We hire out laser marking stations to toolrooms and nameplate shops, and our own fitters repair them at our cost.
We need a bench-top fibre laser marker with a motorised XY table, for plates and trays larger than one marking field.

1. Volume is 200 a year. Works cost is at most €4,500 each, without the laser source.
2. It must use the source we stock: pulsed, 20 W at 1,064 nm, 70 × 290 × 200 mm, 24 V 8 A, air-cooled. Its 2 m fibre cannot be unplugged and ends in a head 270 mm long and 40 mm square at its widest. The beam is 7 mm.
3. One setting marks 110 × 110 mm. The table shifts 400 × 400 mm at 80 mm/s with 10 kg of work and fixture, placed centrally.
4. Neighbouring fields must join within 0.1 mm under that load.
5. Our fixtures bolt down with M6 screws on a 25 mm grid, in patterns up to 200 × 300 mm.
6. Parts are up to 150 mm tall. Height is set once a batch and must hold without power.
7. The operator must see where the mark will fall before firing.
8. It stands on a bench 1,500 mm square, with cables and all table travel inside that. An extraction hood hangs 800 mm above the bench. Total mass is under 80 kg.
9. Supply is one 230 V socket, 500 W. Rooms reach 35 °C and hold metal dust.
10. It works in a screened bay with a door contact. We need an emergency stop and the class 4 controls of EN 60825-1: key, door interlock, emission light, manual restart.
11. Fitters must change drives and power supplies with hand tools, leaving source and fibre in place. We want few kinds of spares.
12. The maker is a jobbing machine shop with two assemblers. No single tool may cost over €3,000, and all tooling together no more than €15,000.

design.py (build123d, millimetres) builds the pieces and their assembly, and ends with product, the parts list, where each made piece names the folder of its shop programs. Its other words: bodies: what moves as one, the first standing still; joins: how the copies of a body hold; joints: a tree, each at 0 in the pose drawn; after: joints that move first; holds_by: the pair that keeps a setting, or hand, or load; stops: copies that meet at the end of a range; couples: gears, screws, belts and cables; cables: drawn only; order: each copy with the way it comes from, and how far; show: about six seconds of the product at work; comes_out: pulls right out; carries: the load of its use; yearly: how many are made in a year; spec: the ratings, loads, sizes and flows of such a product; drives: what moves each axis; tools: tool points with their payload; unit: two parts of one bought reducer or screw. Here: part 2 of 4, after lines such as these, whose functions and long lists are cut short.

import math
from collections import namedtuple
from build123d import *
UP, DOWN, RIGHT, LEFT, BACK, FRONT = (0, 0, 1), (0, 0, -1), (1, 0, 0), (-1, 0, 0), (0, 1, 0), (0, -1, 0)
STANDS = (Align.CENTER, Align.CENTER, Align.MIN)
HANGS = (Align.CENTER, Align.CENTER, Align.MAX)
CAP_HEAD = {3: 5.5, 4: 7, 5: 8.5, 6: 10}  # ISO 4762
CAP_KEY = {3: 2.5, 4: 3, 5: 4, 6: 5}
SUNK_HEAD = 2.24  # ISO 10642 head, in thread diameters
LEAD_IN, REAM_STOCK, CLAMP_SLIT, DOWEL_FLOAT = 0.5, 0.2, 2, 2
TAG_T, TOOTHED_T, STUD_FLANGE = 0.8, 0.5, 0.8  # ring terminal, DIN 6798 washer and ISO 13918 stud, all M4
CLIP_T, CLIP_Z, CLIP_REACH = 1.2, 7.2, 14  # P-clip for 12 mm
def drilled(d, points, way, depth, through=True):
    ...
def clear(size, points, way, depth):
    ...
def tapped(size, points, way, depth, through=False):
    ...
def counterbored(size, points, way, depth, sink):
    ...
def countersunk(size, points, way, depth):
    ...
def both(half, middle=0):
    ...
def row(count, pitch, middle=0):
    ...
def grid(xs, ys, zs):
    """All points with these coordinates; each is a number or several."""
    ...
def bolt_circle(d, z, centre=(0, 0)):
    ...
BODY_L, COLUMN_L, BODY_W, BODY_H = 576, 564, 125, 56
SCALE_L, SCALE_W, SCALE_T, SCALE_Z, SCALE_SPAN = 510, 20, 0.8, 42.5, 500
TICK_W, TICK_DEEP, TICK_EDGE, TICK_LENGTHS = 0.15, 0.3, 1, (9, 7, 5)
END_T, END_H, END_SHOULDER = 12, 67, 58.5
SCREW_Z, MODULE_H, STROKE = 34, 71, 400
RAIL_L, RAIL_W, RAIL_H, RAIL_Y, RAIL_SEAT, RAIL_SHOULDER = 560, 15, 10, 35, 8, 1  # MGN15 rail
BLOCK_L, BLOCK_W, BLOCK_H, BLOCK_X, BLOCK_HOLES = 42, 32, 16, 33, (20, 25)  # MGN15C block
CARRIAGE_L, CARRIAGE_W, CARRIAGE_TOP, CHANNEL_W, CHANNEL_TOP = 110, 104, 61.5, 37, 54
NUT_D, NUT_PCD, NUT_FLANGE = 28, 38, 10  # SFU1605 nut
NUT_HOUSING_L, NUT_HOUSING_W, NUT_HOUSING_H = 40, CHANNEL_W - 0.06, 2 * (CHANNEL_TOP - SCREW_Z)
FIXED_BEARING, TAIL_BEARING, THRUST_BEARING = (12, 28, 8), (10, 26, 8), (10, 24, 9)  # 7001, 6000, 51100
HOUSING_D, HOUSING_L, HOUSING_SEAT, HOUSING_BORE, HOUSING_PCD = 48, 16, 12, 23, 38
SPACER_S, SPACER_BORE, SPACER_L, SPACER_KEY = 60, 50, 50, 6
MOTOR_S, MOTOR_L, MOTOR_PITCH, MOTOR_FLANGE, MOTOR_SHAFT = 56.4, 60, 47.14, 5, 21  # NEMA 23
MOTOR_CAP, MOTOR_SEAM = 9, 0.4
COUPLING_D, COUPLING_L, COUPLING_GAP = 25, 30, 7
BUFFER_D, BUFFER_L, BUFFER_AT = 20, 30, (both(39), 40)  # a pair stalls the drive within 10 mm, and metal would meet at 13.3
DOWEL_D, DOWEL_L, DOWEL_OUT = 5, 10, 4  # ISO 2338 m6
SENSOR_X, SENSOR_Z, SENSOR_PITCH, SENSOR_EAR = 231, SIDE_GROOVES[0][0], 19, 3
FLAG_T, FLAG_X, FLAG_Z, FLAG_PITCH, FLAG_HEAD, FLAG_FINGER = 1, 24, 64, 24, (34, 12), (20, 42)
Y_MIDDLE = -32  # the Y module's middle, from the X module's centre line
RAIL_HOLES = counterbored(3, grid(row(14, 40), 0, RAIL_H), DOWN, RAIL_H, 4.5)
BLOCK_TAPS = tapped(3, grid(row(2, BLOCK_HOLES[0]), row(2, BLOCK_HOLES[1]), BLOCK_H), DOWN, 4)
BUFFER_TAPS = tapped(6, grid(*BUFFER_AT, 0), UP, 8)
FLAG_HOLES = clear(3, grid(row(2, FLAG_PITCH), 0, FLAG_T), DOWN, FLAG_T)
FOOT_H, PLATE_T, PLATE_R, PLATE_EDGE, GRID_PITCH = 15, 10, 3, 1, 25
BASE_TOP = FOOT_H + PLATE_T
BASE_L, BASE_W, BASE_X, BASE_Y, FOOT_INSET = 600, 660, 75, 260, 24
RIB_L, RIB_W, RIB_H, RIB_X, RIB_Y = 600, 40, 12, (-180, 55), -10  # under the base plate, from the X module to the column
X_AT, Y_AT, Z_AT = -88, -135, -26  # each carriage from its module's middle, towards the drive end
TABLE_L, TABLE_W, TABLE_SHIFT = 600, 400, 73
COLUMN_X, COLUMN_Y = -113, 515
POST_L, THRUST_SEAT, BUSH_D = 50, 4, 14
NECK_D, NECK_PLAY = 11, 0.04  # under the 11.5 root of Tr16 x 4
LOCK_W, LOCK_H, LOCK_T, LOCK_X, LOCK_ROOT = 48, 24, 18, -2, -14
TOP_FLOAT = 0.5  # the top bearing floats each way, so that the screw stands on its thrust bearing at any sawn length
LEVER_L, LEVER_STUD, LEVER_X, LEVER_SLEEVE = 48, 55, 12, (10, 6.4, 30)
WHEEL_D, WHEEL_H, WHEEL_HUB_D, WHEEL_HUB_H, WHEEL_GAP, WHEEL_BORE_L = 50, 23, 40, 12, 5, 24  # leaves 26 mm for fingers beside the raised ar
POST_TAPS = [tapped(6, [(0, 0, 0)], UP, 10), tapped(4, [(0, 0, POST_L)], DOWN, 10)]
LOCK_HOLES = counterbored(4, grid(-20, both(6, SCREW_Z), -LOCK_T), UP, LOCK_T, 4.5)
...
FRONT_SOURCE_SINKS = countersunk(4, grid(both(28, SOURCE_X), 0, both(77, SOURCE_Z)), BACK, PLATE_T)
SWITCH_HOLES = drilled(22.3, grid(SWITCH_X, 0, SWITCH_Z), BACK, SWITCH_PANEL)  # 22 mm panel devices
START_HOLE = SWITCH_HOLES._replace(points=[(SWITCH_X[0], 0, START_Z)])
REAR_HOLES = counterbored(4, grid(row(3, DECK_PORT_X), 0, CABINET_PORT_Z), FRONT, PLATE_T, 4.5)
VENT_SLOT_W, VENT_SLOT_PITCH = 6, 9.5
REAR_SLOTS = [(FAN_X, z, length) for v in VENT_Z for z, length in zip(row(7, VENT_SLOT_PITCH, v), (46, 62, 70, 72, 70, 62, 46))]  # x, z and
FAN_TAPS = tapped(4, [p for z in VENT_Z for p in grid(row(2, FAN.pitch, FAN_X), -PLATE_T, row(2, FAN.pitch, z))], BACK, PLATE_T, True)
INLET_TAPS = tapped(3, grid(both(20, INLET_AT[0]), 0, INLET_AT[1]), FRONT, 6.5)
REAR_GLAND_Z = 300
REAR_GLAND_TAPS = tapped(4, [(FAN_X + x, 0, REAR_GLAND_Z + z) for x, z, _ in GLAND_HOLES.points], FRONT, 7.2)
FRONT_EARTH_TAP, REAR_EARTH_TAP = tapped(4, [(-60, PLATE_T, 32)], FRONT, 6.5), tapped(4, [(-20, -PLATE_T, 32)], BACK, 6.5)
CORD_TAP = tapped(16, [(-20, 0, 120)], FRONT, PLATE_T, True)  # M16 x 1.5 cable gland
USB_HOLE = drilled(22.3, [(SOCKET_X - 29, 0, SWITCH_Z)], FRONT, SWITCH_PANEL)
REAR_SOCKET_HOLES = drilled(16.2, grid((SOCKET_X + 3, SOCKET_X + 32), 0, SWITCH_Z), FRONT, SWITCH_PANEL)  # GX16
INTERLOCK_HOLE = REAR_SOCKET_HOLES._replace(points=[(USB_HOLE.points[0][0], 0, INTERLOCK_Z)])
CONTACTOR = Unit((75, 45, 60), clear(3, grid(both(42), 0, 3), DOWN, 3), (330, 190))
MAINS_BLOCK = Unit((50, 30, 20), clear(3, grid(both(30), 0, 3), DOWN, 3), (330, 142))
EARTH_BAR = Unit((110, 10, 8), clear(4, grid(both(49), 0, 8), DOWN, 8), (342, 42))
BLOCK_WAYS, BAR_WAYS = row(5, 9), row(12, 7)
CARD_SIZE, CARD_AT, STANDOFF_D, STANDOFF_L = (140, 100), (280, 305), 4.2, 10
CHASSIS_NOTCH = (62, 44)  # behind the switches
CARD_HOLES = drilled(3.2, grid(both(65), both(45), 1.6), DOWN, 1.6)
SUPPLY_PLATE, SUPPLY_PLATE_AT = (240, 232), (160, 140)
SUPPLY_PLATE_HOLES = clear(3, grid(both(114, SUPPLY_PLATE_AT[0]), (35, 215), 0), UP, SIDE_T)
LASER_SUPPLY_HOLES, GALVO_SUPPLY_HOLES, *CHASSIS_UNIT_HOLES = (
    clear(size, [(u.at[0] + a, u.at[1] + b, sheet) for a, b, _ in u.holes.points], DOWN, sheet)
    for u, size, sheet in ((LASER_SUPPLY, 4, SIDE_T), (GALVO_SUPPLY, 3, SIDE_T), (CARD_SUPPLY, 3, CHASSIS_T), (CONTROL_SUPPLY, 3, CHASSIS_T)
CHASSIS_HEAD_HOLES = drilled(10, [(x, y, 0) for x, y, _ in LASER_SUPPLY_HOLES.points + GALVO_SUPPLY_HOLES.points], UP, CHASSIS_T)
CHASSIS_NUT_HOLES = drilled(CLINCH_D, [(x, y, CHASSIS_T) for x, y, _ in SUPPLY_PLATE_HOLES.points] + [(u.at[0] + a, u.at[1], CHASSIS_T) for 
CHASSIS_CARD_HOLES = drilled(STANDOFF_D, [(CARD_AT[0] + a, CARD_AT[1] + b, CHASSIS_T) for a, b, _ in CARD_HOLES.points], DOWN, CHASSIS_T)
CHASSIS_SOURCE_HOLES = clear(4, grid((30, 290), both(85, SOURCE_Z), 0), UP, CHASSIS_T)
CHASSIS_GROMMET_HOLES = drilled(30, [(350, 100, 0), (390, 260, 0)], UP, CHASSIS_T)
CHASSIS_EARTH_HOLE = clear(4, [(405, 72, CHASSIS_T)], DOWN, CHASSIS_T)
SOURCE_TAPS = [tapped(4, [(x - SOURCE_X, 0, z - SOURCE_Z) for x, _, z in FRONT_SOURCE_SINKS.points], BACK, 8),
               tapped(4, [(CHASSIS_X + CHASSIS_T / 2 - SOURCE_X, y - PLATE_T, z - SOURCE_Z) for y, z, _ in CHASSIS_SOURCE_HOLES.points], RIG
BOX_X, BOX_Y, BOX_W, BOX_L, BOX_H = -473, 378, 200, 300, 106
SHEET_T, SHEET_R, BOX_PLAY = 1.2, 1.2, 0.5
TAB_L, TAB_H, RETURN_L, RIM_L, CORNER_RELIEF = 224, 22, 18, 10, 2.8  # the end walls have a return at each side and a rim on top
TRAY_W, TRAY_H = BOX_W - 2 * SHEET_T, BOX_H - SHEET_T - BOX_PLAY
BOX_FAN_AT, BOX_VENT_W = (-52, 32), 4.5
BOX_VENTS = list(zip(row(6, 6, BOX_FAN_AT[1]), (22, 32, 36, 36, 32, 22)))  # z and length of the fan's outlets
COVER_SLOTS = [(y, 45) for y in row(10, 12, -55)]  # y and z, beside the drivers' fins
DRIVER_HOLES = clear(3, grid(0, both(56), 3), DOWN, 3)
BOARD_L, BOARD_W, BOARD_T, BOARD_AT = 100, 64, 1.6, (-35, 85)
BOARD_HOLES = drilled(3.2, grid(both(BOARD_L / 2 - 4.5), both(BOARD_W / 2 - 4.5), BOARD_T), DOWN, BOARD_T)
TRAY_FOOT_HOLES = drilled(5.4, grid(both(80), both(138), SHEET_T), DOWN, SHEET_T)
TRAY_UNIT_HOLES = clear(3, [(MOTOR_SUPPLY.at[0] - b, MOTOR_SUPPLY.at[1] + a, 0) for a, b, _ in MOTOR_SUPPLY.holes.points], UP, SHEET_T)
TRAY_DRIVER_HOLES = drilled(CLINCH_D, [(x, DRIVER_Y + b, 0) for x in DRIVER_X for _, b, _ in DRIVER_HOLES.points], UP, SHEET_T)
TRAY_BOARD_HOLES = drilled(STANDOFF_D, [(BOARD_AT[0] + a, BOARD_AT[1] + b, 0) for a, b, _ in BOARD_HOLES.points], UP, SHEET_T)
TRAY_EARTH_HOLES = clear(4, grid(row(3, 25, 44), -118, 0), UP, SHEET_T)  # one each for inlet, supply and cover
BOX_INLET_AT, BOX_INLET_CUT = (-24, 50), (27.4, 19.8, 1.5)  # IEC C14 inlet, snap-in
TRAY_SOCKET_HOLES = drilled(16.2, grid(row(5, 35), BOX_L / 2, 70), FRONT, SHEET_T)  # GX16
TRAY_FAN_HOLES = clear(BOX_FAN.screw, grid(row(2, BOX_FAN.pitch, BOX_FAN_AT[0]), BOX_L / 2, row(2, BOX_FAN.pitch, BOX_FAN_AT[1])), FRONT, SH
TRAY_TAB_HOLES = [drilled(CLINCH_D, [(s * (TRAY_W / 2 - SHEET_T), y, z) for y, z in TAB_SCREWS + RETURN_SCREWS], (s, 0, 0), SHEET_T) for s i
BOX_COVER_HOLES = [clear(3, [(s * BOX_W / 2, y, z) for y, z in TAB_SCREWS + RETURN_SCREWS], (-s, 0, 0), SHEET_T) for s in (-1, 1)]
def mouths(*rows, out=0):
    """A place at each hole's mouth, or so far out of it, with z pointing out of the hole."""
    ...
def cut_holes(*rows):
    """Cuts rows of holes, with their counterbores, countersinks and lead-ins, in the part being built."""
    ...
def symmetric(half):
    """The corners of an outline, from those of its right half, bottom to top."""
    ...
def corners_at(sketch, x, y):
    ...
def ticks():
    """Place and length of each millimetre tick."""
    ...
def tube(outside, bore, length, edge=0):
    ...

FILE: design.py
def make_motor_spacer():  # closes the coupling in; two small holes pass the key to its screws
    with BuildPart() as spacer:
        Box(SPACER_S, SPACER_S, SPACER_L, align=STANDS)
        chamfer(spacer.edges().filter_by(Axis.Z), PLATE_EDGE)
        Hole(SPACER_BORE / 2)
        cut_holes(clear(5, grid(row(2, MOTOR_PITCH), row(2, MOTOR_PITCH), SPACER_L), DOWN, SPACER_L),
                  drilled(SPACER_KEY, [(0, SPACER_S / 2, SPACER_L - COUPLING_GAP - h.points[0][2]) for h in COUPLING_TAPS], FRONT, (SPACER_S - SPACER_BORE) / 2 + 1))
    return spacer.part


def make_stop_post():  # raises a lower buffer of the column, so that the lens can't reach the work plate
    with BuildPart() as post:
        Cylinder(BUFFER_D / 2, POST_L, align=STANDS)
        chamfer(post.edges().filter_by(GeomType.CIRCLE), LEAD_IN)
        cut_holes(*POST_TAPS)
    return post.part


def make_scale():
    with BuildPart() as strip:
        Box(SCALE_L, SCALE_W, SCALE_T, align=STANDS)
        with BuildSketch(Plane.XY.offset(SCALE_T)):
            for length in TICK_LENGTHS:
                with Locations(*[(x, SCALE_W / 2 - TICK_EDGE - length / 2) for x, tall in ticks() if tall == length]):
                    Rectangle(TICK_W, length)
        extrude(amount=-TICK_DEEP, mode=Mode.SUBTRACT)
    return strip.part


def make_flag():  # its edge reads the scale; on X and Y it darkens the home sensor from 197 mm to beyond the buffer
    with BuildPart() as flag:
        with BuildSketch() as outline:
            Rectangle(*FLAG_HEAD)
            Rectangle(*FLAG_FINGER, align=(Align.CENTER, Align.MAX))
            fillet(outline.vertices(), 0.8)
        extrude(amount=FLAG_T)
        cut_holes(FLAG_HOLES)
    return flag.part


def make_lock_block():  # keeps the top bearing in; the lever draws its two equal jaws onto the screw's neck, with no side load
    with BuildPart() as block:
        with BuildSketch():
            with Locations((LOCK_X, SCREW_Z)):
                RectangleRounded(LOCK_W, LOCK_H, PLATE_R)
            with Locations((LOCK_ROOT, SCREW_Z)):
                Rectangle(LOCK_W, CLAMP_SLIT, align=(Align.MIN, Align.CENTER), mode=Mode.SUBTRACT)
        extrude(amount=-LOCK_T)
        cut_holes(LOCK_SHAFT_HOLE, LOCK_HOLES, LOCK_JAW_HOLE, LEVER_TAP)
    return block.part


# ================================================================ made pieces: plates and shelf
def make_base_plate():
    with BuildPart() as plate:
        with BuildSketch():
            RectangleRounded(BASE_L, BASE_W, PLATE_R)
        extrude(amount=-PLATE_T)
        chamfer(plate.edges().group_by(Axis.Z)[-1], PLATE_EDGE)
        cut_holes(BASE_DOWELS, BASE_FOOT_HOLES, BASE_BENCH_HOLES, BASE_RIB_TAPS, BASE_AXIS_TAPS, BASE_COLUMN_TAPS, BASE_CLIP_TAP, BASE_GRID)
    return plate.part


def make_base_rib():  # with its pads it keeps the beam within 0.06 mm on the work as Y carries 10 kg from end to end
    with BuildPart() as rib:
        Box(RIB_W, RIB_L, RIB_H, align=HANGS)
        cut_holes(RIB_HOLES)
    return rib.part


def make_work_plate():
    with BuildPart() as plate:
        with BuildSketch():
            RectangleRounded(TABLE_L, TABLE_W, PLATE_R)
        extrude(amount=-PLATE_T)
        chamfer(plate.edges().group_by(Axis.Z)[-1], PLATE_EDGE)
        cut_holes(*TABLE_DOWELS, TABLE_TAPS, TABLE_SPARE_TAPS, TABLE_GRID, TABLE_BLIND_GRID)
    return plate.part


def make_lift_plate():
    with BuildPart() as plate:
        with BuildSketch(Plane.YZ):
            RectangleRounded(LIFT_PLATE_W, CARRIAGE_L, PLATE_R)
        extrude(amount=PLATE_T)
        cut_holes(LIFT_PLATE_HOLES, *LIFT_PLATE_DOWELS, LIFT_PLATE_SINKS)
    return plate.part


def make_shelf():
    with BuildPart() as shelf:
        with BuildSketch(Plane.XY.offset(SHELF_TOP)):
            with Locations((PLATE_T + SHELF_W / 2, SHELF_Y)):
                RectangleRounded(SHELF_W, SHELF_L, PLATE_R)
        extrude(amount=-PLATE_T)
        cut_holes(SHELF_TAPS, SHELF_SINKS, SHELF_SLOTS, SHELF_GUIDES)
    return shelf.part


def make_gusset():
    with BuildPart() as gusset:
        with BuildSketch(Plane.XZ):
            with Locations((PLATE_T + GUSSET_S, -CARRIAGE_L / 2)):
                Rectangle(GUSSET_S, GUSSET_S, align=(Align.MAX, Align.MIN))
                Circle(GUSSET_R, mode=Mode.SUBTRACT)
        extrude(amount=PLATE_T / 2, both=True)
        cut_holes(GUSSET_BACK_TAPS, GUSSET_TOP_TAPS)
    return gusset.part


# ================================================================ made pieces: arm and scan head
def arm_section():
    side, ledge = ARM_W / 2, ARM_H - LID_T
    wall, boss = side - ARM_WALL, side - ARM_BOSS
    with BuildSketch() as section:
        Polygon(*symmetric([(side, 0), (side, ARM_H), (wall, ARM_H), (wall, ledge), (boss, ledge), (boss, ledge - 11), (wall, ledge - 14),
                            (wall, ARM_BOSS), (boss, ARM_BOSS), (boss, ARM_FLOOR)]), align=None)
        fillet(corners_at(section, side, 0), ARM_R)
        fillet(corners_at(section, side, ARM_H), ARM_R - 1)
        with Locations(*[(x, z) for x in both(side) for z in ARM_GROOVES]):
            Rectangle(2 * ARM_GROOVE[1], ARM_GROOVE[0], mode=Mode.SUBTRACT)
    return section.sketch


def make_arm_housing():
    with BuildPart() as housing:
        extrude(Plane.XZ.offset(-ARM_L / 2) * arm_section(), ARM_TUBE_L / 2, both=True)
        cut_holes(*ARM_END_TAPS, ARM_SHELF_TAPS, ARM_DOWELS, ARM_CLAMP_SINKS, ARM_COMBINER_SINKS, LID_TAPS)
    return housing.part


def make_arm_lid():
    with BuildPart() as lid:
        with BuildSketch():
            RectangleRounded(ARM_W - 2 * ARM_WALL - LID_PLAY, ARM_TUBE_L - LID_PLAY, 1)
        extrude(amount=LID_T)
        cut_holes(LID_SINKS)
    return lid.part


def make_arm_front_plate():
    with BuildPart() as plate:
        with BuildSketch(Plane.XZ):
            RectangleRounded(ARM_W, ARM_H, ARM_R, align=(Align.CENTER, Align.MIN))
            with Locations((BEAM_X + DSUB_X, DSUB_Z)):  # the scan head's plug fills this window
                RectangleRounded(*(size + DSUB_PLAY for size in DSUB_HOOD), mode=Mode.SUBTRACT)
        extrude(amount=-PLATE_T)
        cut_holes(ARM_PLATE_HOLES, ARM_SPIGOT_SEAT, ARM_FLANGE_HOLES, ARM_PIN_SLOT)
    return plate.part


def make_arm_rear_plate():
    with BuildPart() as plate:
        with BuildSketch(Plane.XZ):
            RectangleRounded(ARM_W, ARM_H, ARM_R, align=(Align.CENTER, Align.MIN))
            with Locations((0, ARM_GLAND_Z)):
                RectangleRounded(*FIBRE_WINDOW, mode=Mode.SUBTRACT)
        extrude(amount=-PLATE_T)
        cut_holes(ARM_PLATE_HOLES, ARM_GLAND_TAPS)
    return plate.part


def make_fibre_clamp():  # a slit collar round the fibre's output head
    with BuildPart() as clamp:
        with BuildSketch(Plane.XZ), Locations((CLAMP_X, CLAMP_TOP)):
            RectangleRounded(CLAMP_W, CLAMP_H + CLAMP_TOP, 1, align=(Align.CENTER, Align.MAX))
        extrude(amount=CLAMP_T / 2, both=True)
        with Locations((CLAMP_W / 2, 0, 0)):
            Box(CLAMP_W, CLAMP_T, CLAMP_SLIT, mode=Mode.SUBTRACT)
        cut_holes(CLAMP_SEAT, CLAMP_HOLE, CLAMP_TAP, CLAMP_FOOT_TAPS)
    return clamp.part


def make_combiner_mount():  # origin on the beam; the red pointer shines down on the glass on its slanted face
    with BuildPart() as mount:
        with BuildSketch(Plane.YZ) as side:
            Polygon(*COMBINER_SIDE, align=None)
            fillet(corners_at(side, *COMBINER_SIDE[0]) + corners_at(side, *COMBINER_SIDE[1]), COMBINER_R)
        extrude(amount=COMBINER_W / 2, both=True)
        cut_holes(COMBINER_TAPS, COMBINER_BEAM_HOLE, POINTER_HOLE, TILT_TAPS)
    return mount.part


def make_pointer_holder():  # three screws rock it on an O-ring until the red dot lies on the mark
    with BuildPart() as holder:
        add(tube(HOLDER_D, HOLDER_BORE, HOLDER_T, LEAD_IN))
        cut_holes(HOLDER_HOLES, POINTER_TAP)
    return holder.part


def make_head_flange():
    with BuildPart() as flange:
        Cylinder(FLANGE_D / 2, FLANGE_L, align=STANDS)
        chamfer(flange.edges().filter_by(GeomType.CIRCLE), LEAD_IN)
        with Locations((0, 0, FLANGE_L / 2)):
            Cylinder((SPIGOT_D - SPIGOT_PLAY) / 2, FLANGE_L + 2 * SPIGOT_L)
        ends = flange.edges().filter_by(GeomType.CIRCLE).sort_by(Axis.Z)
        chamfer([ends[0], ends[-1]], LEAD_IN)
        Hole(BEAM_BORE / 2)
        cut_holes(FLANGE_HOLES, *FLANGE_PINS)
    return flange.part


def make_head_body():
    inset = 2 * (HOOD_WALL + LIP_PLAY)
    with BuildPart() as body:
        with BuildSketch(), Locations((HEAD_X, HEAD_Y)):
            RectangleRounded(HEAD_W, HEAD_L, HEAD_R)
        extrude(amount=HEAD_SEAM)
        with BuildSketch(Plane.XY.offset(HEAD_SEAM)), Locations((HEAD_X, HEAD_Y)):  # the lip that centres the hood
            RectangleRounded(HEAD_W - inset, HEAD_L - inset, HOOD_POCKET_R)
        extrude(amount=LIP_H)
        chamfer(body.edges().group_by(Axis.Z)[-1], LEAD_IN)
        with BuildSketch(Plane.XY.offset(HEAD_FLOOR)), Locations((HEAD_X, HEAD_Y)):
            RectangleRounded(HEAD_W - 2 * HEAD_SIDE, HEAD_L - 2 * HEAD_END, HEAD_POCKET_R)
        extrude(amount=HEAD_H, mode=Mode.SUBTRACT)
        with BuildSketch(Plane.YZ.offset(HEAD_X + HEAD_W / 2)), Locations(*[(FIN_Y, z) for z in FIN_Z]):  # cooling grooves behind the servo boards
            SlotOverall(FIN_L, FIN_W)
        extrude(amount=-FIN_DEEP, mode=Mode.SUBTRACT)
        with BuildSketch(Plane.XZ.offset(-HEAD_BACK)), Locations((DSUB_X - MIRROR_GAP, DSUB_Z)):
            RectangleRounded(*DSUB_CUT)
        extrude(amount=HEAD_END + 1, mode=Mode.SUBTRACT)
        cut_holes(HEAD_RING_SEAT, HEAD_RING_TAPS, HEAD_MOUNT_HOLES, *HEAD_PIN_HOLES, HEAD_SERVO_SINKS, HEAD_SPIGOT_SEAT, HEAD_FLANGE_TAPS, HEAD_PIN_SLOT, HEAD_SOCKET_TAPS, *LIP_TAPS)
    return body.part


def make_head_hood():
    with BuildPart() as hood:
        with BuildSketch(Plane.XY.offset(HEAD_SEAM)), Locations((HEAD_X, HEAD_Y)):
            RectangleRounded(HEAD_W, HEAD_L, HEAD_R)
        extrude(amount=HEAD_H - HEAD_SEAM)
        chamfer(hood.edges().group_by(Axis.Z)[-1], PLATE_EDGE)
        chamfer(hood.edges().group_by(Axis.Z)[0], LEAD_IN)
        with BuildSketch(Plane.XY.offset(HEAD_SEAM)), Locations((HEAD_X, HEAD_Y)):
            RectangleRounded(HEAD_W - 2 * HOOD_WALL, HEAD_L - 2 * HOOD_WALL, HOOD_POCKET_R)
        extrude(amount=HEAD_H - HEAD_SEAM - HOOD_TOP, mode=Mode.SUBTRACT)
        cut_holes(*HOOD_SINKS)
    return hood.part


def make_galvo_mount():  # each motor is turned to its zero in a slit clamp
    crook = (MOUNT_T - GALVO_SHOULDER, MOUNT_TOP - MOUNT_T)
    with BuildPart() as mount:
        with BuildSketch(Plane.YZ.offset(MOUNT_X)) as side:
            Polygon((-GALVO_SHOULDER, HEAD_FLOOR), (crook[0], HEAD_FLOOR), crook, (MOUNT_BACK, crook[1]), (MOUNT_BACK, MOUNT_TOP), (-GALVO_SHOULDER, MOUNT_TOP), align=None)
            fillet(side.vertices().sort_by_distance(crook)[0], MOUNT_R)
        extrude(amount=MOUNT_W / 2, both=True)
        with Locations((FIRST_X, MOUNT_BACK / 2, MOUNT_TOP)):
            Box(CLAMP_SLIT, MOUNT_BACK, MOUNT_T, align=HANGS, mode=Mode.SUBTRACT)
        with Locations((SECOND_X, MOUNT_LEG_Y, SECOND_Z), (STRAP_ROOT, MOUNT_LEG_Y, STRAP_TOP + CLAMP_SLIT / 2)):  # two cuts free the lower clamp's jaw
            Box(MOUNT_W, 2 * MOUNT_T, CLAMP_SLIT, align=(Align.MIN, Align.CENTER, Align.CENTER), mode=Mode.SUBTRACT)
        cut_holes(*GALVO_SEATS, GALVO_KEY_HOLE, *GALVO_JAW_HOLES, *GALVO_TAPS, MOUNT_TAPS, MOUNT_PINS)
    return mount.part


def make_lens_ring():
    with BuildPart() as ring:
        Cylinder(LENS_D / 2, RING_H, align=HANGS)
        Cylinder((RING_SPIGOT_D - SPIGOT_PLAY) / 2, RING_SPIGOT_L, align=STANDS)
        chamfer(ring.edges().group_by(Axis.Z)[-1], LEAD_IN)
        Hole(RING_BORE / 2)
        with Locations((0, 0, -RING_WEB)):
            Cylinder(LENS_THREAD / 2, RING_H, align=HANGS, mode=Mode.SUBTRACT)
            Cylinder(RING_RELIEF[0] / 2, RING_RELIEF[1], align=HANGS, mode=Mode.SUBTRACT)
        cut_holes(RING_SINKS)
    return ring.part

# ================================================================ made pieces: cabinet and driver box
def make_cabinet_front():
    with BuildPart() as plate:
        with BuildSketch(Plane.XZ):
            RectangleRounded(CABINET_W, CABINET_H, CABINET_R, align=(Align.CENTER, Align.MIN))
        extrude(amount=-PLATE_T)
        chamfer(plate.edges().group_by(Axis.Y)[0], PLATE_EDGE)
        for middle, size in FRONT_POCKETS:
            with BuildSketch(Plane.XZ.offset(-SWITCH_PANEL)), Locations(middle):
                RectangleRounded(*size, POCKET_R)
        extrude(amount=-PLATE_T, mode=Mode.SUBTRACT)
        cut_holes(FRONT_HOLES, FRONT_SOURCE_SINKS, SWITCH_HOLES, START_HOLE, FRONT_VENTS, FRONT_EARTH_TAP)
    return plate.part


def make_cabinet_rear():
    with BuildPart() as plate:
        with BuildSketch(Plane.XZ):
            RectangleRounded(CABINET_W, CABINET_H, CABINET_R, align=(Align.CENTER, Align.MIN))
        extrude(amount=PLATE_T)
        chamfer(plate.edges().group_by(Axis.Y)[-1], PLATE_EDGE)
        with BuildSketch(Plane.XZ.offset(SWITCH_PANEL)), Locations(REAR_POCKET[0]):
            RectangleRounded(*REAR_POCKET[1], POCKET_R)
        with BuildSketch(Plane.XZ):
            with Locations(INLET_AT):
                RectangleRounded(*INLET_CUT)
            with Locations((FAN_X, REAR_GLAND_Z)):
                RectangleRounded(*FIBRE_WINDOW)
            for x, z, length in REAR_SLOTS:
                with Locations((x, z)):
                    SlotOverall(length, VENT_SLOT_W)
        extrude(amount=PLATE_T, mode=Mode.SUBTRACT)
        cut_holes(REAR_HOLES, FAN_TAPS, INLET_TAPS, REAR_GLAND_TAPS, CORD_TAP, USB_HOLE, REAR_SOCKET_HOLES, INTERLOCK_HOLE, REAR_EARTH_TAP)
    return plate.part


def deck_section():
    low = (Align.CENTER, Align.MIN)
    grooves = [(CHASSIS_X, CHASSIS_T), (SIDE_X, SIDE_T)]
    with BuildSketch() as section:
        Rectangle(CABINET_W, DECK_T, align=low)
        with Locations(*[(x, 0) for x in row(3, DECK_PORT_X)]):
            Rectangle(DECK_BOSS + 1, DECK_LIP, align=low)
        for x, high in ((-CABINET_W / 2, GROOVE_FLOOR), (SIDE_T - CABINET_W / 2, SILL_H)):
            with Locations((x, 0)):
                Rectangle(SILL_W, high, align=Align.MIN)
        for x, sheet in grooves:
            with Locations((x, 0)):
                Rectangle(sheet + GROOVE_PLAY + 2 * GROOVE_WALL, DECK_LIP, align=low)
            with Locations((x, GROOVE_FLOOR)):
                Rectangle(sheet + GROOVE_PLAY, DECK_LIP, align=low, mode=Mode.SUBTRACT)
        fillet(corners_at(section, CABINET_W / 2, 0), CABINET_R)
    return section.sketch


def make_cabinet_floor():
    with BuildPart() as deck:
        extrude(Plane.XZ.offset(-CABINET_L / 2) * deck_section(), DECK_L / 2, both=True)
        cut_holes(*DECK_PORTS, DECK_PANEL_TAPS, DECK_EARTH_TAP, DECK_FOOT_TAPS)
    return deck.part


def make_cabinet_roof():
    with BuildPart() as deck:
        extrude(Plane.XZ.offset(-CABINET_L / 2) * deck_section(), DECK_L / 2, both=True)
        cut_holes(*DECK_PORTS, DECK_PANEL_TAPS, DECK_EARTH_TAP, DECK_HANDLE_HOLES)
    return deck.part


def make_cabinet_side():
    with BuildPart() as side:
        with BuildSketch():
            RectangleRounded(PANEL_L, PANEL_H, 1)
        extrude(amount=SIDE_T)
    return side.part


def make_service_panel():  # the left side, screwed on last: every terminal faces it
    with BuildPart() as panel:
        add(make_cabinet_side())
        with BuildSketch(), Locations(*PANEL_SLOTS):
            SlotOverall(INTAKE_L, INTAKE_W, rotation=90)
        extrude(amount=SIDE_T, mode=Mode.SUBTRACT)
        cut_holes(PANEL_HOLES)
    return panel.part


def make_chassis():
    with BuildPart() as chassis:
        with BuildSketch():
            with Locations((CABINET_L / 2, GROOVE_FLOOR + PANEL_H / 2)):
                RectangleRounded(PANEL_L, PANEL_H, 1)
            with Locations((PLATE_T, SWITCH_Z)):
                RectangleRounded(2 * CHASSIS_NOTCH[0], CHASSIS_NOTCH[1], 5, mode=Mode.SUBTRACT)
        extrude(amount=CHASSIS_T)
        cut_holes(*CHASSIS_UNIT_HOLES, CHASSIS_HEAD_HOLES, CHASSIS_NUT_HOLES, CHASSIS_CARD_HOLES, CHASSIS_SOURCE_HOLES, CHASSIS_GROMMET_HOLES, CHASSIS_EARTH_HOLE)
    return chassis.part


def make_supply_plate():  # brings out the two supplies whose screws lie behind the source
    with BuildPart() as plate:
        with BuildSketch(), Locations(SUPPLY_PLATE_AT):
            RectangleRounded(*SUPPLY_PLATE, PLATE_R)
        extrude(amount=SIDE_T)
        cut_holes(SUPPLY_PLATE_HOLES, LASER_SUPPLY_HOLES, GALVO_SUPPLY_HOLES)
    return plate.part


def make_handle():
    left, right = both(HANDLE_SPAN / 2)
    with BuildPart() as handle:
        with BuildLine(Plane.XZ):
            FilletPolyline((left, 0), (left, HANDLE_H), (right, HANDLE_H), (right, 0), radius=HANDLE_R)
        with BuildSketch(), Locations((left, 0)):
            Circle(HANDLE_D / 2)
        sweep()
        cut_holes(HANDLE_TAPS)
    return handle.part


def channel_section(width, height):
    """Sheet bent to a U that stands on y = 0, by its outside sizes."""
    low = (Align.CENTER, Align.MIN)
    with BuildSketch() as section:
        RectangleRounded(width, 2 * height, SHEET_R + SHEET_T, align=low)
        with Locations((0, SHEET_T)):
            RectangleRounded(width - 2 * SHEET_T, 2 * height, SHEET_R, align=low, mode=Mode.SUBTRACT)
        Rectangle(width, height, align=low, mode=Mode.INTERSECT)
    return section.sketch


def make_box_tray():
    with BuildPart() as tray:
        with BuildSketch(Plane.YZ):  # floor, end walls and their rims
            with Locations((0, TRAY_H / 2)):
                RectangleRounded(BOX_L, TRAY_H, SHEET_R + SHEET_T)
                RectangleRounded(BOX_L - 2 * SHEET_T, TRAY_H - 2 * SHEET_T, SHEET_R, mode=Mode.SUBTRACT)
            with Locations((0, TRAY_H)):
                Rectangle(BOX_L - 2 * RIM_L, TRAY_H, mode=Mode.SUBTRACT)
        extrude(amount=TRAY_W / 2 - CORNER_RELIEF, both=True)
        extrude(Plane.XZ * channel_section(TRAY_W, TAB_H), TAB_L / 2, both=True)
        for s in (-1, 1):
            extrude(Plane((0, -s * BOX_L / 2, TRAY_H / 2), (s, 0, 0), UP) * channel_section(TRAY_W, RETURN_L), TRAY_H / 2 - CORNER_RELIEF, both=True)
        with BuildSketch(Plane.XZ.offset(BOX_L / 2)), Locations(BOX_INLET_AT):
            RectangleRounded(*BOX_INLET_CUT)
        with BuildSketch(Plane.XZ.offset(SHEET_T - BOX_L / 2)):
            for z, length in BOX_VENTS:
                with Locations((BOX_FAN_AT[0], z)):
                    SlotOverall(length, BOX_VENT_W)
        extrude(amount=-SHEET_T, mode=Mode.SUBTRACT)
        cut_holes(TRAY_FOOT_HOLES, TRAY_UNIT_HOLES, TRAY_DRIVER_HOLES, TRAY_BOARD_HOLES, TRAY_EARTH_HOLES, TRAY_SOCKET_HOLES, TRAY_FAN_HOLES, *TRAY_TAB_HOLES)
    return tray.part


def make_box_cover():
    with BuildPart() as cover:
        extrude(Plane((0, 0, BOX_H), RIGHT, BACK) * channel_section(BOX_W, BOX_H), BOX_L / 2, both=True)
        with BuildSketch(Plane.YZ.offset(BOX_W / 2)), Locations(*COVER_SLOTS):
            SlotOverall(INTAKE_L, INTAKE_W, rotation=90)
        extrude(amount=-SHEET_T, mode=Mode.SUBTRACT)
        cut_holes(*BOX_COVER_HOLES)
    return cover.part


def make_interface_board():  # fuse, stop relay, home inputs, step and direction
    with BuildPart() as board:
        Box(BOARD_L, BOARD_W, BOARD_T, align=STANDS)
        cut_holes(BOARD_HOLES)
    return board.part


# ================================================================ bought parts: fasteners
def hexagon(across, z):
    with BuildSketch(Plane.XY.offset(z)) as outline:
        RegularPolygon(across / 2, 6, major_radius=False)
    return outline.sketch


def steps(*lengths):
    """Adds round lengths (diameter, from z, to z) to the part being built."""
    for d, low, high in lengths:
        with Locations((0, 0, low)):
            Cylinder(d / 2, high - low, align=STANDS)


def make_cap_screw(d, length):  # ISO 4762
    with BuildPart() as screw:
        steps((d, -length, 0), (CAP_HEAD[d], 0, d))
        extrude(hexagon(CAP_KEY[d], d), -0.55 * d, mode=Mode.SUBTRACT)
    return screw.part


def make_sunk_screw(d, length):  # ISO 10642
    with BuildPart() as screw:
        steps((d, -length, 0))
        Cone(d / 2, SUNK_HEAD * d / 2, (SUNK_HEAD - 1) * d / 2, align=HANGS)
        extrude(hexagon(0.62 * d, 0), -0.4 * d, mode=Mode.SUBTRACT)
    return screw.part


def make_button_screw(d, length):  # ISO 7380
    with BuildPart() as screw:
        steps((d, -length, 0), (1.9 * d, 0, 0.55 * d))
        fillet(screw.edges().group_by(Axis.Z)[-1], 0.5 * d)
        extrude(hexagon(0.62 * d, 0.55 * d), -0.35 * d, mode=Mode.SUBTRACT)
    return screw.part


def make_set_screw(d, length):  # ISO 4026
    with BuildPart() as screw:
        steps((d, -length, 0))
        chamfer(screw.edges().group_by(Axis.Z)[0], 0.12 * d)
        extrude(hexagon(d / 2, 0), -0.45 * d, mode=Mode.SUBTRACT)
    return screw.part


def make_nut(d, across, height):
    with BuildPart() as nut:
        extrude(hexagon(across, 0), height)
        Hole(d / 2)
    return nut.part


def make_clinch_nut(d, shank, body, height):
    with BuildPart() as nut:
        steps((shank, -0.9, 0), (body, 0, height))
        Hole(d / 2)
    return nut.part


def make_dowel(d):
    with BuildPart() as pin:
        steps((d, 0, DOWEL_L))
        chamfer(pin.edges().filter_by(GeomType.CIRCLE), 0.4)
    return pin.part


SMALL_FOOT_SEAT = 3
FOOT_TAP = tapped(6, [(0, 0, 0)], DOWN, 10)
SMALL_FOOT_HOLE = counterbored(4, [(0, 0, -SMALL_FOOT_H)], UP, SMALL_FOOT_H, SMALL_FOOT_H - SMALL_FOOT_SEAT)


def make_foot(d, height, *holes):
    with BuildPart() as foot:
        Cone(d / 2 - 2, d / 2, height, align=HANGS)
        fillet(foot.edges().group_by(Axis.Z)[0], 1.5)
        cut_holes(*holes)
    return foot.part


def make_buffer():
    with BuildPart() as buffer:
        steps((BUFFER_TAPS.d, -6, 0), (BUFFER_D, 0, BUFFER_L))
        fillet(buffer.edges().group_by(Axis.Z)[-1], 2)
    return buffer.part


def make_o_ring(bore, cord):
    with BuildPart() as ring:
        Torus((bore + cord) / 2, cord / 2)
    return ring.part


def make_handle_ferrule():
    with BuildPart() as ferrule:
        steps((FERRULE_D, 0, FERRULE_H))
        chamfer(ferrule.edges().group_by(Axis.Z)[-1], 1.2)
        cut_holes(drilled(HANDLE_D + 0.2, [(0, 0, FERRULE_H)], DOWN, FERRULE_H - FERRULE_FLOOR), clear(4, [(0, 0, 0)], UP, FERRULE_FLOOR))
    return ferrule.part


# ================================================================ bought parts: guides and drives
def rail_section(play=0):
    side, waist = RAIL_W / 2 + play, RAIL_W / 2 - 1.2 + play
    with BuildSketch(Plane.YZ) as section:
        Polygon(*symmetric([(side, 0), (side, 4.5), (waist, 5.8), (waist, 6.8), (side, 8), (side, RAIL_H + play)]), align=None)
    return section.sketch


def make_rail():
    with BuildPart() as rail:
        extrude(rail_section(), RAIL_L / 2, both=True)
        cut_holes(RAIL_HOLES)
    return rail.part


def make_guide_block():
    with BuildPart() as block:
        with Locations((0, 0, 4)):
            Box(27, BLOCK_W, BLOCK_H - 4, align=STANDS)
            Box(BLOCK_L, BLOCK_W - 1, BLOCK_H - 4.6, align=STANDS)  # end caps with wipers
        extrude(rail_section(0.05), BLOCK_L, both=True, mode=Mode.SUBTRACT)
        cut_holes(BLOCK_TAPS)
    return block.part


def race(bore, outside):
    return bore + 0.32 * (outside - bore)


def make_inner_ring(bore, outside, width):
    return tube(race(bore, outside), bore, width)


def make_outer_ring(bore, outside, width):
    return tube(outside, race(bore, outside) + 0.1, width, 0.3)


SCREW_D = 16
BALL_THREAD_L = BODY_L - HOUSING_SEAT
LIFT_NECK, LIFT_THREAD_L = 22, COLUMN_L - THRUST_BEARING[2] + THRUST_SEAT
LIFT_SHAFT_L, WHEEL_FLAT = END_T + WHEEL_GAP + WHEEL_BORE_L, 4
NUT_HOLES = clear(5, bolt_circle(NUT_PCD, NUT_FLANGE), DOWN, NUT_FLANGE)
MOTOR_HOLES = drilled(5.2, grid(row(2, MOTOR_PITCH), row(2, MOTOR_PITCH), -MOTOR_FLANGE), UP, MOTOR_FLANGE)
COUPLING_TAPS = [tapped(4, [(0, COUPLING_D / 2, z)], FRONT, COUPLING_D / 2 - flat, True) for z, flat in ((7, 3.5), (23, 4.5))]
LOCK_NUT_TAP = tapped(3, [(0, 9.5, -4)], FRONT, 4, True)
WHEEL_TAP = tapped(5, [(0, WHEEL_HUB_D / 2, WHEEL_HUB_H / 2)], FRONT, WHEEL_HUB_D / 2 - WHEEL_FLAT, True)


def make_ball_screw():  # z = 0 is the shoulder on the fixed bearings
    with BuildPart() as screw:
        steps((10, -51, -36), (FIXED_BEARING[0], -36, 0), (SCREW_D, 0, BALL_THREAD_L - 1), (14, BALL_THREAD_L - 1, BALL_THREAD_L), (TAIL_BEARING[0], BALL_THREAD_L, BALL_THREAD_L + TAIL_BEARING[2]))
        ends = screw.edges().filter_by(GeomType.CIRCLE).sort_by(Axis.Z)
        chamfer([ends[0], ends[-1]], LEAD_IN)
        with Locations((0, 5.5, -51)):  # flat for the coupling's set screw
            Box(10, 2, 13, align=STANDS, mode=Mode.SUBTRACT)
    return screw.part


def make_lift_screw():  # z = 0 is the cap's underside
    with BuildPart() as screw:
        steps((TAIL_BEARING[0], -LIFT_SHAFT_L, -TOP_FLOAT), (NECK_D - NECK_PLAY, -TOP_FLOAT, LIFT_NECK), (SCREW_D, LIFT_NECK, LIFT_THREAD_L),
              (THRUST_BEARING[0], LIFT_THREAD_L, COLUMN_L + END_T - 1))
        ends = screw.edges().filter_by(GeomType.CIRCLE).sort_by(Axis.Z)
        chamfer([ends[0], ends[-1]], LEAD_IN)
        with Locations((0, WHEEL_FLAT + 1, -LIFT_SHAFT_L)):  # flat for the handwheel's set screw
            Box(12, 2, WHEEL_BORE_L - 2, align=STANDS, mode=Mode.SUBTRACT)
    return screw.part


def make_flanged_nut():
    with BuildPart() as nut:
        steps((48, 0, NUT_FLANGE))
        Box(48, NUT_HOUSING_H, 2 * NUT_FLANGE, mode=Mode.INTERSECT)
        steps((NUT_D - 0.04, -NUT_HOUSING_L, 0))
        Hole(SCREW_D / 2)
        cut_holes(NUT_HOLES, NUT_HOLES._replace(points=grid(both(NUT_PCD / 2), 0, NUT_FLANGE)))
    return nut.part


def make_lock_nut():
    with BuildPart() as nut:
        Box(19, 19, 8, align=HANGS)
        chamfer(nut.edges().filter_by(Axis.Z), 2)
        Hole(FIXED_BEARING[0] / 2)
        cut_holes(LOCK_NUT_TAP)
    return nut.part


def make_motor():
    with BuildPart() as motor:
        Box(MOTOR_S, MOTOR_S, MOTOR_L, align=HANGS)
        fillet(motor.edges().filter_by(Axis.Z), 4)
        with BuildSketch(Plane.XY.offset(-MOTOR_FLANGE)), GridLocations(MOTOR_S, MOTOR_S, 2, 2):  # room for the screws' heads
            RectangleRounded(19, 19, 4.5)
        extrude(amount=-MOTOR_L, mode=Mode.SUBTRACT)
        with BuildSketch(Plane.XY.offset(-MOTOR_CAP), Plane.XY.offset(MOTOR_CAP - MOTOR_L)):  # seams between the stack and its end caps
            Rectangle(MOTOR_S, MOTOR_S)
            Rectangle(MOTOR_S - 2 * MOTOR_SEAM, MOTOR_S - 2 * MOTOR_SEAM, mode=Mode.SUBTRACT)
        extrude(amount=-MOTOR_SEAM, mode=Mode.SUBTRACT)
        steps((38.1, 0, 1.6))
        with Locations((0, -MOTOR_S / 2, 14 - MOTOR_L)):  # lead outlet
            Box(16, 8, 12)
        cut_holes(MOTOR_HOLES, drilled(8.1, [(0, 0, 1.6)], DOWN, 42))
    return motor.part


def make_motor_shaft():
    with BuildPart() as shaft:
        steps((8, -40, MOTOR_SHAFT))
        chamfer(shaft.edges().group_by(Axis.Z)[-1], LEAD_IN)
        with Locations((0, 4.5, MOTOR_SHAFT)):
            Box(8, 2, 15, align=HANGS, mode=Mode.SUBTRACT)
    return shaft.part


def make_coupling():
    with BuildPart() as coupling:
        steps((COUPLING_D, 0, COUPLING_L))
        chamfer(coupling.edges().filter_by(GeomType.CIRCLE), LEAD_IN)
        with Locations(*[(5 * (-1) ** k, 0, z) for k, z in enumerate(row(4, 2, COUPLING_L / 2))]):  # the slits that let it bend
            Box(COUPLING_D, COUPLING_D, 0.6, mode=Mode.SUBTRACT)
        cut_holes(drilled(8, [(0, 0, 0)], UP, COUPLING_L), drilled(10, [(0, 0, COUPLING_L)], DOWN, COUPLING_L / 2), *[h._replace(depth=10) for h in COUPLING_TAPS])
    return coupling.part


def make_sensor():  # stands on the module's side with z outward
    with BuildPart() as sensor:
        with BuildSketch():
            SlotOverall(26, 7)
        extrude(amount=SENSOR_EAR)
        with Locations((0, 4, 0)):
            Box(7, 24, 17, align=STANDS)
        with Locations((0, 16, 11.5)):
            Box(7, 18, 5, mode=Mode.SUBTRACT)
        cut_holes(clear(3, grid(row(2, SENSOR_PITCH), 0, SENSOR_EAR), DOWN, SENSOR_EAR))
    return sensor.part


def make_handwheel():
    with BuildPart() as wheel:
        steps((WHEEL_D, WHEEL_HUB_H, WHEEL_HUB_H + WHEEL_H))
        fillet(wheel.edges().filter_by(GeomType.CIRCLE), 2.5)
        with Locations((0, 0, WHEEL_HUB_H)), PolarLocations(WHEEL_D / 2 + 5, 8):  # hollows for the fingers
            Cylinder(7, WHEEL_H, align=STANDS, mode=Mode.SUBTRACT)
        steps((WHEEL_HUB_D, 0, WHEEL_HUB_H))
        chamfer(wheel.edges().group_by(Axis.Z)[0], 3)
        cut_holes(drilled(TAIL_BEARING[0], [(0, 0, 0)], UP, WHEEL_BORE_L), WHEEL_TAP)
    return wheel.part


def make_clamp_lever():
    with BuildPart() as lever:
        for x, z, wide, thick in ((0, 17, 6, 5), (LEVER_L / 2, 26, 5, 4.5), (LEVER_L, 34, 5.5, 3)):
            with BuildSketch(Plane((x, 0, z), BACK, RIGHT)):
                Ellipse(wide, thick)
        loft()
        steps((6, -LEVER_STUD, 0), (11, 0, 4), (7, 24, 26))  # stud, collar and the head of its release screw
        with Locations((0, 0, 4)):
            Cone(8, 7, 20, align=STANDS)
    return lever.part


# ================================================================ bought parts: optics
def make_galvo():  # z = 0 is the mirror's middle
    with BuildPart() as galvo:
        steps((GALVO_D - 0.04, GALVO_NOSE, GALVO_SHOULDER), (30, GALVO_SHOULDER, GALVO_L))
        chamfer(galvo.edges().group_by(Axis.Z)[0], LEAD_IN)
        cut_holes(drilled(3.06, [(0, 0, GALVO_NOSE)], UP, 30))
    return galvo.part


def make_galvo_rotor():
    with BuildPart() as rotor:
        steps((6, MIRROR_L / 2 - 2, GALVO_NOSE - 0.2), (3, GALVO_NOSE - 0.2, GALVO_NOSE + 29.8))
        Box(MIRROR_W, MIRROR_T, MIRROR_L, mode=Mode.SUBTRACT)
    return rotor.part


def make_mirror():
    with BuildPart() as mirror:
        Box(MIRROR_W, MIRROR_T, MIRROR_L)
        chamfer(mirror.edges().filter_by(Axis.Y), 4)
    return mirror.part


def make_servo_board():
    with BuildPart() as board:
        with Locations((1, 0, 0)):  # heat sink angle
            Box(12, 42, 8, align=STANDS)
        with Locations((5, 0, 0)):
            Box(4, 40, 60, align=STANDS)
        with Locations((0, 0, 26), (0, 0, 50)):  # power stage and sockets
            Box(8, 30, 12)
        cut_holes(SERVO_TAPS)
    return board.part


def make_lens():
    with BuildPart() as lens:
        steps((LENS_D, -LENS_H, 0), (LENS_THREAD, 0, LENS_THREAD_L), (RING_BORE - 1, LENS_THREAD_L, LENS_NOSE))
        chamfer(lens.edges().group_by(Axis.Z)[0], 1)
        cut_holes(drilled(73, [(0, 0, -LENS_H)], UP, 3), drilled(76, [(0, 0, 3 - LENS_H)], UP, 9), drilled(LENS_APERTURE, [(0, 0, LENS_NOSE)], DOWN, 30))
    return lens.part


def make_lens_glass():
    with BuildPart() as glass:
        steps((76, 3 - LENS_H, 12 - LENS_H), (LENS_APERTURE, 12 - LENS_H, LENS_NOSE - 0.5))
    return glass.part


def make_fibre_head():  # collimator, isolator and the fibre's boot
    with BuildPart() as head:
        steps((FIBRE_HEAD_D - 0.04, 0, 130), (22, 200, 240))
        with Locations((0, 0, 130)):
            Box(40, 40, 70, align=STANDS)
        with Locations((0, 0, FIBRE_HEAD_L)):
            Cone(7, 4.5, 30, align=HANGS)
        cut_holes(drilled(16, [(0, 0, 0)], UP, 4))
    return head.part


def make_combiner_glass():
    with BuildPart() as glass:
        Box(*GLASS, align=STANDS)
    return glass.part


def make_pointer():
    with BuildPart() as pointer:
        steps((POINTER_D, 0, POINTER_L))
        cut_holes(drilled(4, [(0, 0, 0)], UP, 1))
    return pointer.part


# ================================================================ bought parts: electrics
def make_source():
    wide, long, high = SOURCE_SIZE
    with BuildPart() as source:
        with BuildSketch(Plane.XZ):
            RectangleRounded(wide, high, 3)
            with Locations(*[(0, z) for v in VENT_Z for z in row(7, 8, v - SOURCE_Z)]):  # air ways between the fins
                Rectangle(wide - 14, 5, mode=Mode.SUBTRACT)
        extrude(amount=-long)
        with BuildSketch(Plane.XZ), Locations(*[(0, v - SOURCE_Z) for v in VENT_Z]):  # the mouths of its own blowers
            Circle(wide / 2 - 2)
        extrude(amount=-25, mode=Mode.SUBTRACT)
        with Locations(*mouths(SOURCE_TAPS[1])):
            Cylinder(9, 5, align=HANGS)
        cut_holes(*SOURCE_TAPS)
    return source.part


def terminal_row(unit):
    """How many screw terminals a supply has, and their pitch."""
    return (int(unit.size[1] // 10) - 1, 9.5) if unit.size[1] > 60 else (5, 7.5)


def make_supply(unit):  # terminals at +x
    (long, wide, high), (count, pitch) = unit.size, terminal_row(unit)
    with BuildPart() as supply:
        Box(long, wide, high, align=STANDS)
        with Locations((long / 2, 0, high)):
            Box(30, wide, 2 * (high - 17), mode=Mode.SUBTRACT)
        with Locations(*grid(long / 2 - 7.5, row(count + 1, pitch), 17)):
            Box(13, 1.5, 6, align=STANDS)
        with Locations(*grid(row(int(long // 16), 10, -10), 0, high)):
            Box(4, wide - 20, 3, mode=Mode.SUBTRACT)
        cut_holes(unit.holes)
    return supply.part


def make_contactor():
    long, wide, high = CONTACTOR.size
    with BuildPart() as contactor:
        Box(long, wide, high - 15, align=STANDS)
        Box(long - 30, wide, high, align=STANDS)
        Box(long + 18, 14, CONTACTOR.holes.depth, align=STANDS)
        cut_holes(CONTACTOR.holes, drilled(6, grid(both(long / 2 - 7), row(4, 10), high - 15), DOWN, 4))
    return contactor.part


def make_mains_block():
    long, wide, high = MAINS_BLOCK.size
    with BuildPart() as block:
        Box(long, wide, high, align=STANDS)
        Box(long + 18, 12, MAINS_BLOCK.holes.depth, align=STANDS)
        cut_holes(MAINS_BLOCK.holes, drilled(5, grid(BLOCK_WAYS, both(wide / 4), high), DOWN, 4))
    return block.part


def make_earth_bar():
    long, wide, high = EARTH_BAR.size
    with BuildPart() as bar:
        Box(long, wide, high, align=STANDS)
        with Locations(*grid(BAR_WAYS, 0, high)):  # a clamping screw for each wire
            Cylinder(2.75, 4, align=STANDS)
        cut_holes(EARTH_BAR.holes, drilled(4, grid(BAR_WAYS, wide / 2, high / 2), FRONT, wide))
    return bar.part


def make_marking_card():
    with BuildPart() as card:
        Box(*CARD_SIZE, CARD_HOLES.depth, align=STANDS)
        with Locations(*grid(both(CARD_SIZE[0] / 2 - 7), 0, 0)):  # rows of sockets
            Box(14, 74, 14, align=STANDS)
        with Locations((-15, 0, 0), (22, 15, 0)):
            Box(22, 22, 4, align=STANDS)
        cut_holes(CARD_HOLES)
    return card.part


def make_stepper_driver():
    with BuildPart() as driver:
        Box(34, 118, DRIVER_HOLES.depth, align=STANDS)
        Box(34, 104, 62, align=STANDS)
        with Locations(*grid(17, row(10, 10), 12)):
            Box(12, 5, 50, align=STANDS, mode=Mode.SUBTRACT)
        with Locations(*grid(-4, both(26), 62)):  # plug-in terminals
            Box(14, 40, 13, align=STANDS)
        cut_holes(DRIVER_HOLES)
    return driver.part


def fan_holes(kind):
    return clear(kind.screw, grid(row(2, kind.pitch), row(2, kind.pitch), kind.thick), DOWN, kind.thick)


def make_fan(kind):
    size, thick = kind.size, kind.thick
    with BuildPart() as fan:
        with BuildSketch():
            RectangleRounded(size, size, 4)
            Circle(size / 2 - 2, mode=Mode.SUBTRACT)
        extrude(amount=thick)
        with PolarLocations(0, 2, angular_range=180):
            Box(size - 2, size / 20, thick / 8, align=STANDS)
        steps((0.45 * size, 0, thick - 1))
        with Locations((0, 0, 0.55 * thick)), PolarLocations(0.3 * size, 7):
            Box(size / 4, size / 5, 1.2, rotation=(50, 0, 0))
        cut_holes(fan_holes(kind))
    return fan.part


def make_laser_button():
    with BuildPart() as button:
        steps((20, -38, -14), (22, -14, 0), (29, 0, 4))
        with Locations((0, 0, 4)):
            Cone(13.5, 10.5, 20, align=STANDS)
        cut_holes(drilled(15, [(0, 0, 24)], DOWN, 2))
    return button.part


def make_button_face():
    with BuildPart() as face:
        steps((15, 22, 24.5))
    return face.part


def make_stop_button():
    with BuildPart() as button:
        steps((20, -42, -14), (22, -14, 0), (29, 0, 10), (18, 10, 18), (40, 18, 32))
        fillet(button.edges().group_by(Axis.Z)[-1], 8)
    return button.part


def make_start_button():
    with BuildPart() as button:
        steps((20, -34, -14), (22, -14, 0), (25, 0, 2.5))
        cut_holes(drilled(17, [(0, 0, 2.5)], DOWN, 0.5))
    return button.part


def make_key_switch():
    with BuildPart() as switch:
        steps((20, -38, -14), (22, -14, 0), (29, 0, 6), (19, 6, 10))
        with BuildSketch(Plane.YZ), Locations((0, 20)):
            RectangleRounded(20, 24, 7)
        extrude(amount=1, both=True)
    return switch.part


def make_usb_socket():
    with BuildPart() as socket:
        steps((22, -20, 0), (27, 0, 3))
        with Locations((0, 0, 3)):
            Box(8.5, 7.8, 10, align=HANGS, mode=Mode.SUBTRACT)  # USB type B
    return socket.part


IEC_MOUTH, IEC_PIN, IEC_PINS = (24, 16, 16), (2, 4, 13), [(-7, -2), (7, -2), (0, 2)]  # IEC 60320 C13 and C14
INLET_SINKS = countersunk(3, grid(both(20), 0, 3), DOWN, 3)


def make_mains_inlet():
    with BuildPart() as inlet:
        with BuildSketch():
            RectangleRounded(32, 52, 2)
            SlotOverall(50, 12)
        extrude(amount=INLET_SINKS.depth)
        with BuildSketch():
            RectangleRounded(27.5, 47.5, 3)
        extrude(amount=-40)
        with Locations((0, -12, 3)):
            Box(*IEC_MOUTH, align=HANGS, mode=Mode.SUBTRACT)
        with Locations((0, -12, -IEC_PIN[2])), Locations(*IEC_PINS):
            Box(*IEC_PIN, align=STANDS)
        with Locations((0, 14, 3)):
            Box(20, 13, 6, rotation=(0, 9, 0))
        cut_holes(INLET_SINKS)
    return inlet.part


def make_box_inlet():
    wide, high = BOX_INLET_CUT[0] - 0.3, BOX_INLET_CUT[1] - 0.3
    with BuildPart() as inlet:
        with BuildSketch():
            RectangleRounded(30, 22, 1.5)
        extrude(amount=3)
        with BuildSketch():
            RectangleRounded(wide, high, BOX_INLET_CUT[2])
        extrude(amount=-16)
        with BuildSketch(Plane.YZ):  # the catches behind the sheet
            Polygon(*symmetric([(high / 2, -6), (high / 2 + 0.6, -SHEET_T)]), align=None)
        extrude(amount=4, both=True)
        with Locations(*grid(both(4.4), 0, 0)):  # slits that leave each catch on a springy tongue
            Box(0.8, high, 12, align=HANGS, mode=Mode.SUBTRACT)
        Box(8, high, 0.4, align=HANGS, mode=Mode.SUBTRACT)
        with Locations((0, 0, -IEC_PIN[2])):
            Box(*IEC_MOUTH, align=STANDS, mode=Mode.SUBTRACT)
            with Locations(*IEC_PINS):
                Box(*IEC_PIN, align=STANDS)
    return inlet.part

def make_angled_plug():  # drawn on its inlet's origin; the cord leaves along x
    with BuildPart() as plug:
        with Locations((0, 0, 3)):
            Box(24, 17, 19, align=STANDS)
        fillet(plug.edges().group_by(Axis.Z)[-1], 3)
        with Locations(Pos(12, 0, 14) * Rot(0, 90, 0)):
            Cone(5, 4.2, 22, align=STANDS)
        with Locations((0, 0, -IEC_PIN[2])):
            Box(IEC_MOUTH[0] - 0.6, IEC_MOUTH[1] - 0.6, IEC_MOUTH[2], align=STANDS)
            with Locations(*IEC_PINS):
                Box(IEC_PIN[0] - 0.04, IEC_PIN[1] - 0.04, IEC_PIN[2], align=STANDS, mode=Mode.SUBTRACT)  # the contacts grip the pins
    return plug.part


def make_socket():  # GX16; z = 0 is the panel's back
    with BuildPart() as socket:
        steps((14, -10, -2.5), (19, -2.5, 0), (16, 0, 11.5))
        cut_holes(drilled(13.2, [(0, 0, 11.5)], DOWN, 10.5))
    return socket.part


def make_plug():  # GX16, drawn on its socket's origin
    with BuildPart() as plug:
        steps((19, 6, 15), (17, 15, 32), (12, 32, 40))
        cut_holes(drilled(16, [(0, 0, 6)], UP, 5.5))
        steps((12.9, 1.5, 11.5))
    return plug.part


DSUB_SHELL = (7.9, 24.7, 2.5)
JACK_POST_TAP = tapped(3, [(0, 0, JACK_POST_H)], DOWN, 4.3)
DSUB_PLUG_HOLES = drilled(3.1, grid(0, row(2, DSUB_PITCH), DSUB_FLANGE + JACK_POST_H + DSUB_PLUG_L), DOWN, DSUB_PLUG_L)


def make_head_socket():  # z = 0 is the head's back
    with BuildPart() as socket:
        for outline, high in (((12.5, 39.2, 1), DSUB_FLANGE), (DSUB_SHELL, DSUB_FLANGE + JACK_POST_H - 0.3), ((DSUB_CUT[0] - 0.6, DSUB_CUT[1] - 0.6, DSUB_CUT[2]), -8)):
            with BuildSketch():
                RectangleRounded(*outline)
            extrude(amount=high)
        cut_holes(drilled(3.1, grid(0, row(2, DSUB_PITCH), 0), UP, DSUB_FLANGE))
    return socket.part


def make_jack_post():
    with BuildPart() as post:
        extrude(hexagon(4.75, 0), JACK_POST_H)
        steps((3, -6, 0))
        cut_holes(JACK_POST_TAP)
    return post.part


def make_head_plug():  # drawn on its socket's origin
    face = Plane.XY.offset(DSUB_FLANGE + JACK_POST_H)
    with BuildPart() as plug:
        with BuildSketch(face):
            RectangleRounded(*DSUB_HOOD)
        extrude(amount=DSUB_PLUG_L)
        with BuildSketch(face):
            RectangleRounded(DSUB_SHELL[0] + 1.4, DSUB_SHELL[1] + 1.4, DSUB_SHELL[2])
            RectangleRounded(DSUB_SHELL[0] + 0.2, DSUB_SHELL[1] + 0.2, DSUB_SHELL[2], mode=Mode.SUBTRACT)
        extrude(amount=0.5 - JACK_POST_H)
        cut_holes(DSUB_PLUG_HOLES)
    return plug.part


def make_gland(thread, across, length, bore):
    with BuildPart() as gland:
        extrude(hexagon(across, 0), 3.5)
        steps((thread, -8, 5.5), (across + 2.2, 5.5, length))
        fillet(gland.edges().group_by(Axis.Z)[-1], 3)
        Hole(bore / 2)
    return gland.part


def make_split_gland():  # one of the two halves that close round the conduit
    with BuildPart() as gland:
        with BuildSketch():
            RectangleRounded(GLAND_S, GLAND_S, 6)
        extrude(amount=GLAND_T)
        steps((32, GLAND_T, 30))
        fillet(gland.edges().group_by(Axis.Z)[-1], 3)
        Hole(11.1)
        cut_holes(GLAND_HOLES)
        split(bisect_by=Plane.YZ)
    return gland.part


def make_p_clip():  # the cables run along x
    with BuildPart() as clip:
        with BuildSketch(Plane.YZ):
            with Locations((CLIP_REACH, 0)):
                Rectangle(CLIP_REACH + 5, CLIP_T, align=(Align.MAX, Align.MIN))
            with Locations((CLIP_REACH, CLIP_Z)):
                RectangleRounded(2 * CLIP_Z, 2 * CLIP_Z, CLIP_Z - 0.5)
                Circle(CLIP_Z - CLIP_T, mode=Mode.SUBTRACT)
        extrude(amount=5, both=True)
        cut_holes(clear(4, [(0, 0, 0)], UP, CLIP_T))
    return clip.part


def make_lead_clip():
    with BuildPart() as clip:
        Box(18, 8, 1.5, align=STANDS)
        Box(6, 6, 7, align=STANDS)
        cut_holes(drilled(3.2, [(-3, 0, 4.5)], RIGHT, 6))
    return clip.part


def make_weld_stud():
    with BuildPart() as stud:
        steps((5.5, 0, STUD_FLANGE), (4, STUD_FLANGE, 8))
    return stud.part


def make_grommet():
    with BuildPart() as grommet:
        hole = CHASSIS_GROMMET_HOLES.d
        steps((hole + 4, 0, 2), (hole, -CHASSIS_T, 0), (hole + 4, -CHASSIS_T - 2, -CHASSIS_T))
        Hole(hole / 2 - 3)
    return grommet.part


def make_earth_tag():
    with BuildPart() as tag:
        steps((9, 0, TAG_T))
        with Locations((7, 0, 0)):
            Box(10, 4, TAG_T, align=STANDS)
        with Locations((13, 0, 0)):
            Box(8, 4, 4, align=STANDS)
        Hole(2.15)
    return tag.part


# ================================================================ places
def frame(origin, x_dir=RIGHT, z_dir=UP):
    return Plane(origin, x_dir, z_dir).location


def on_screw(x):
    """On a module's screw axis, with z along it and y toward the cover."""
    return frame((x, 0, SCREW_Z), BACK, RIGHT)


def each(frames, places=(Location(),)):
    return [f * p for f in frames for p in places]


FLIP = Rot(180, 0, 0)
X_AXIS = Pos(0, 0, BASE_TOP)
Y_AXIS = frame((X_AT, Y_MIDDLE, BASE_TOP + MODULE_H), FRONT)
Z_AXIS = frame((COLUMN_X, COLUMN_Y, BASE_TOP + PLATE_T + END_T + COLUMN_L / 2), DOWN, RIGHT)
AXES, LENGTHS = [X_AXIS, Y_AXIS, Z_AXIS], [BODY_L, BODY_L, COLUMN_L]
DRIVEN = AXES[:2]
CARRIAGES = [axis * Pos(at, 0, 0) for axis, at in zip(AXES, (X_AT, Y_AT, Z_AT))]
DRIVE_ENDS = [axis * frame((-length / 2, 0, 0), FRONT, LEFT) for axis, length in zip(AXES, LENGTHS)]
TAIL_ENDS = [axis * frame((length / 2, 0, 0), BACK, RIGHT) for axis, length in zip(AXES, LENGTHS)]
CAP, SOLE = DRIVE_ENDS[2], TAIL_ENDS[2]
COLUMN_FOOT = SOLE * Pos(0, 0, END_T)
RAILS = each(AXES, [Pos(0, y, RAIL_SEAT) for y in both(RAIL_Y)])
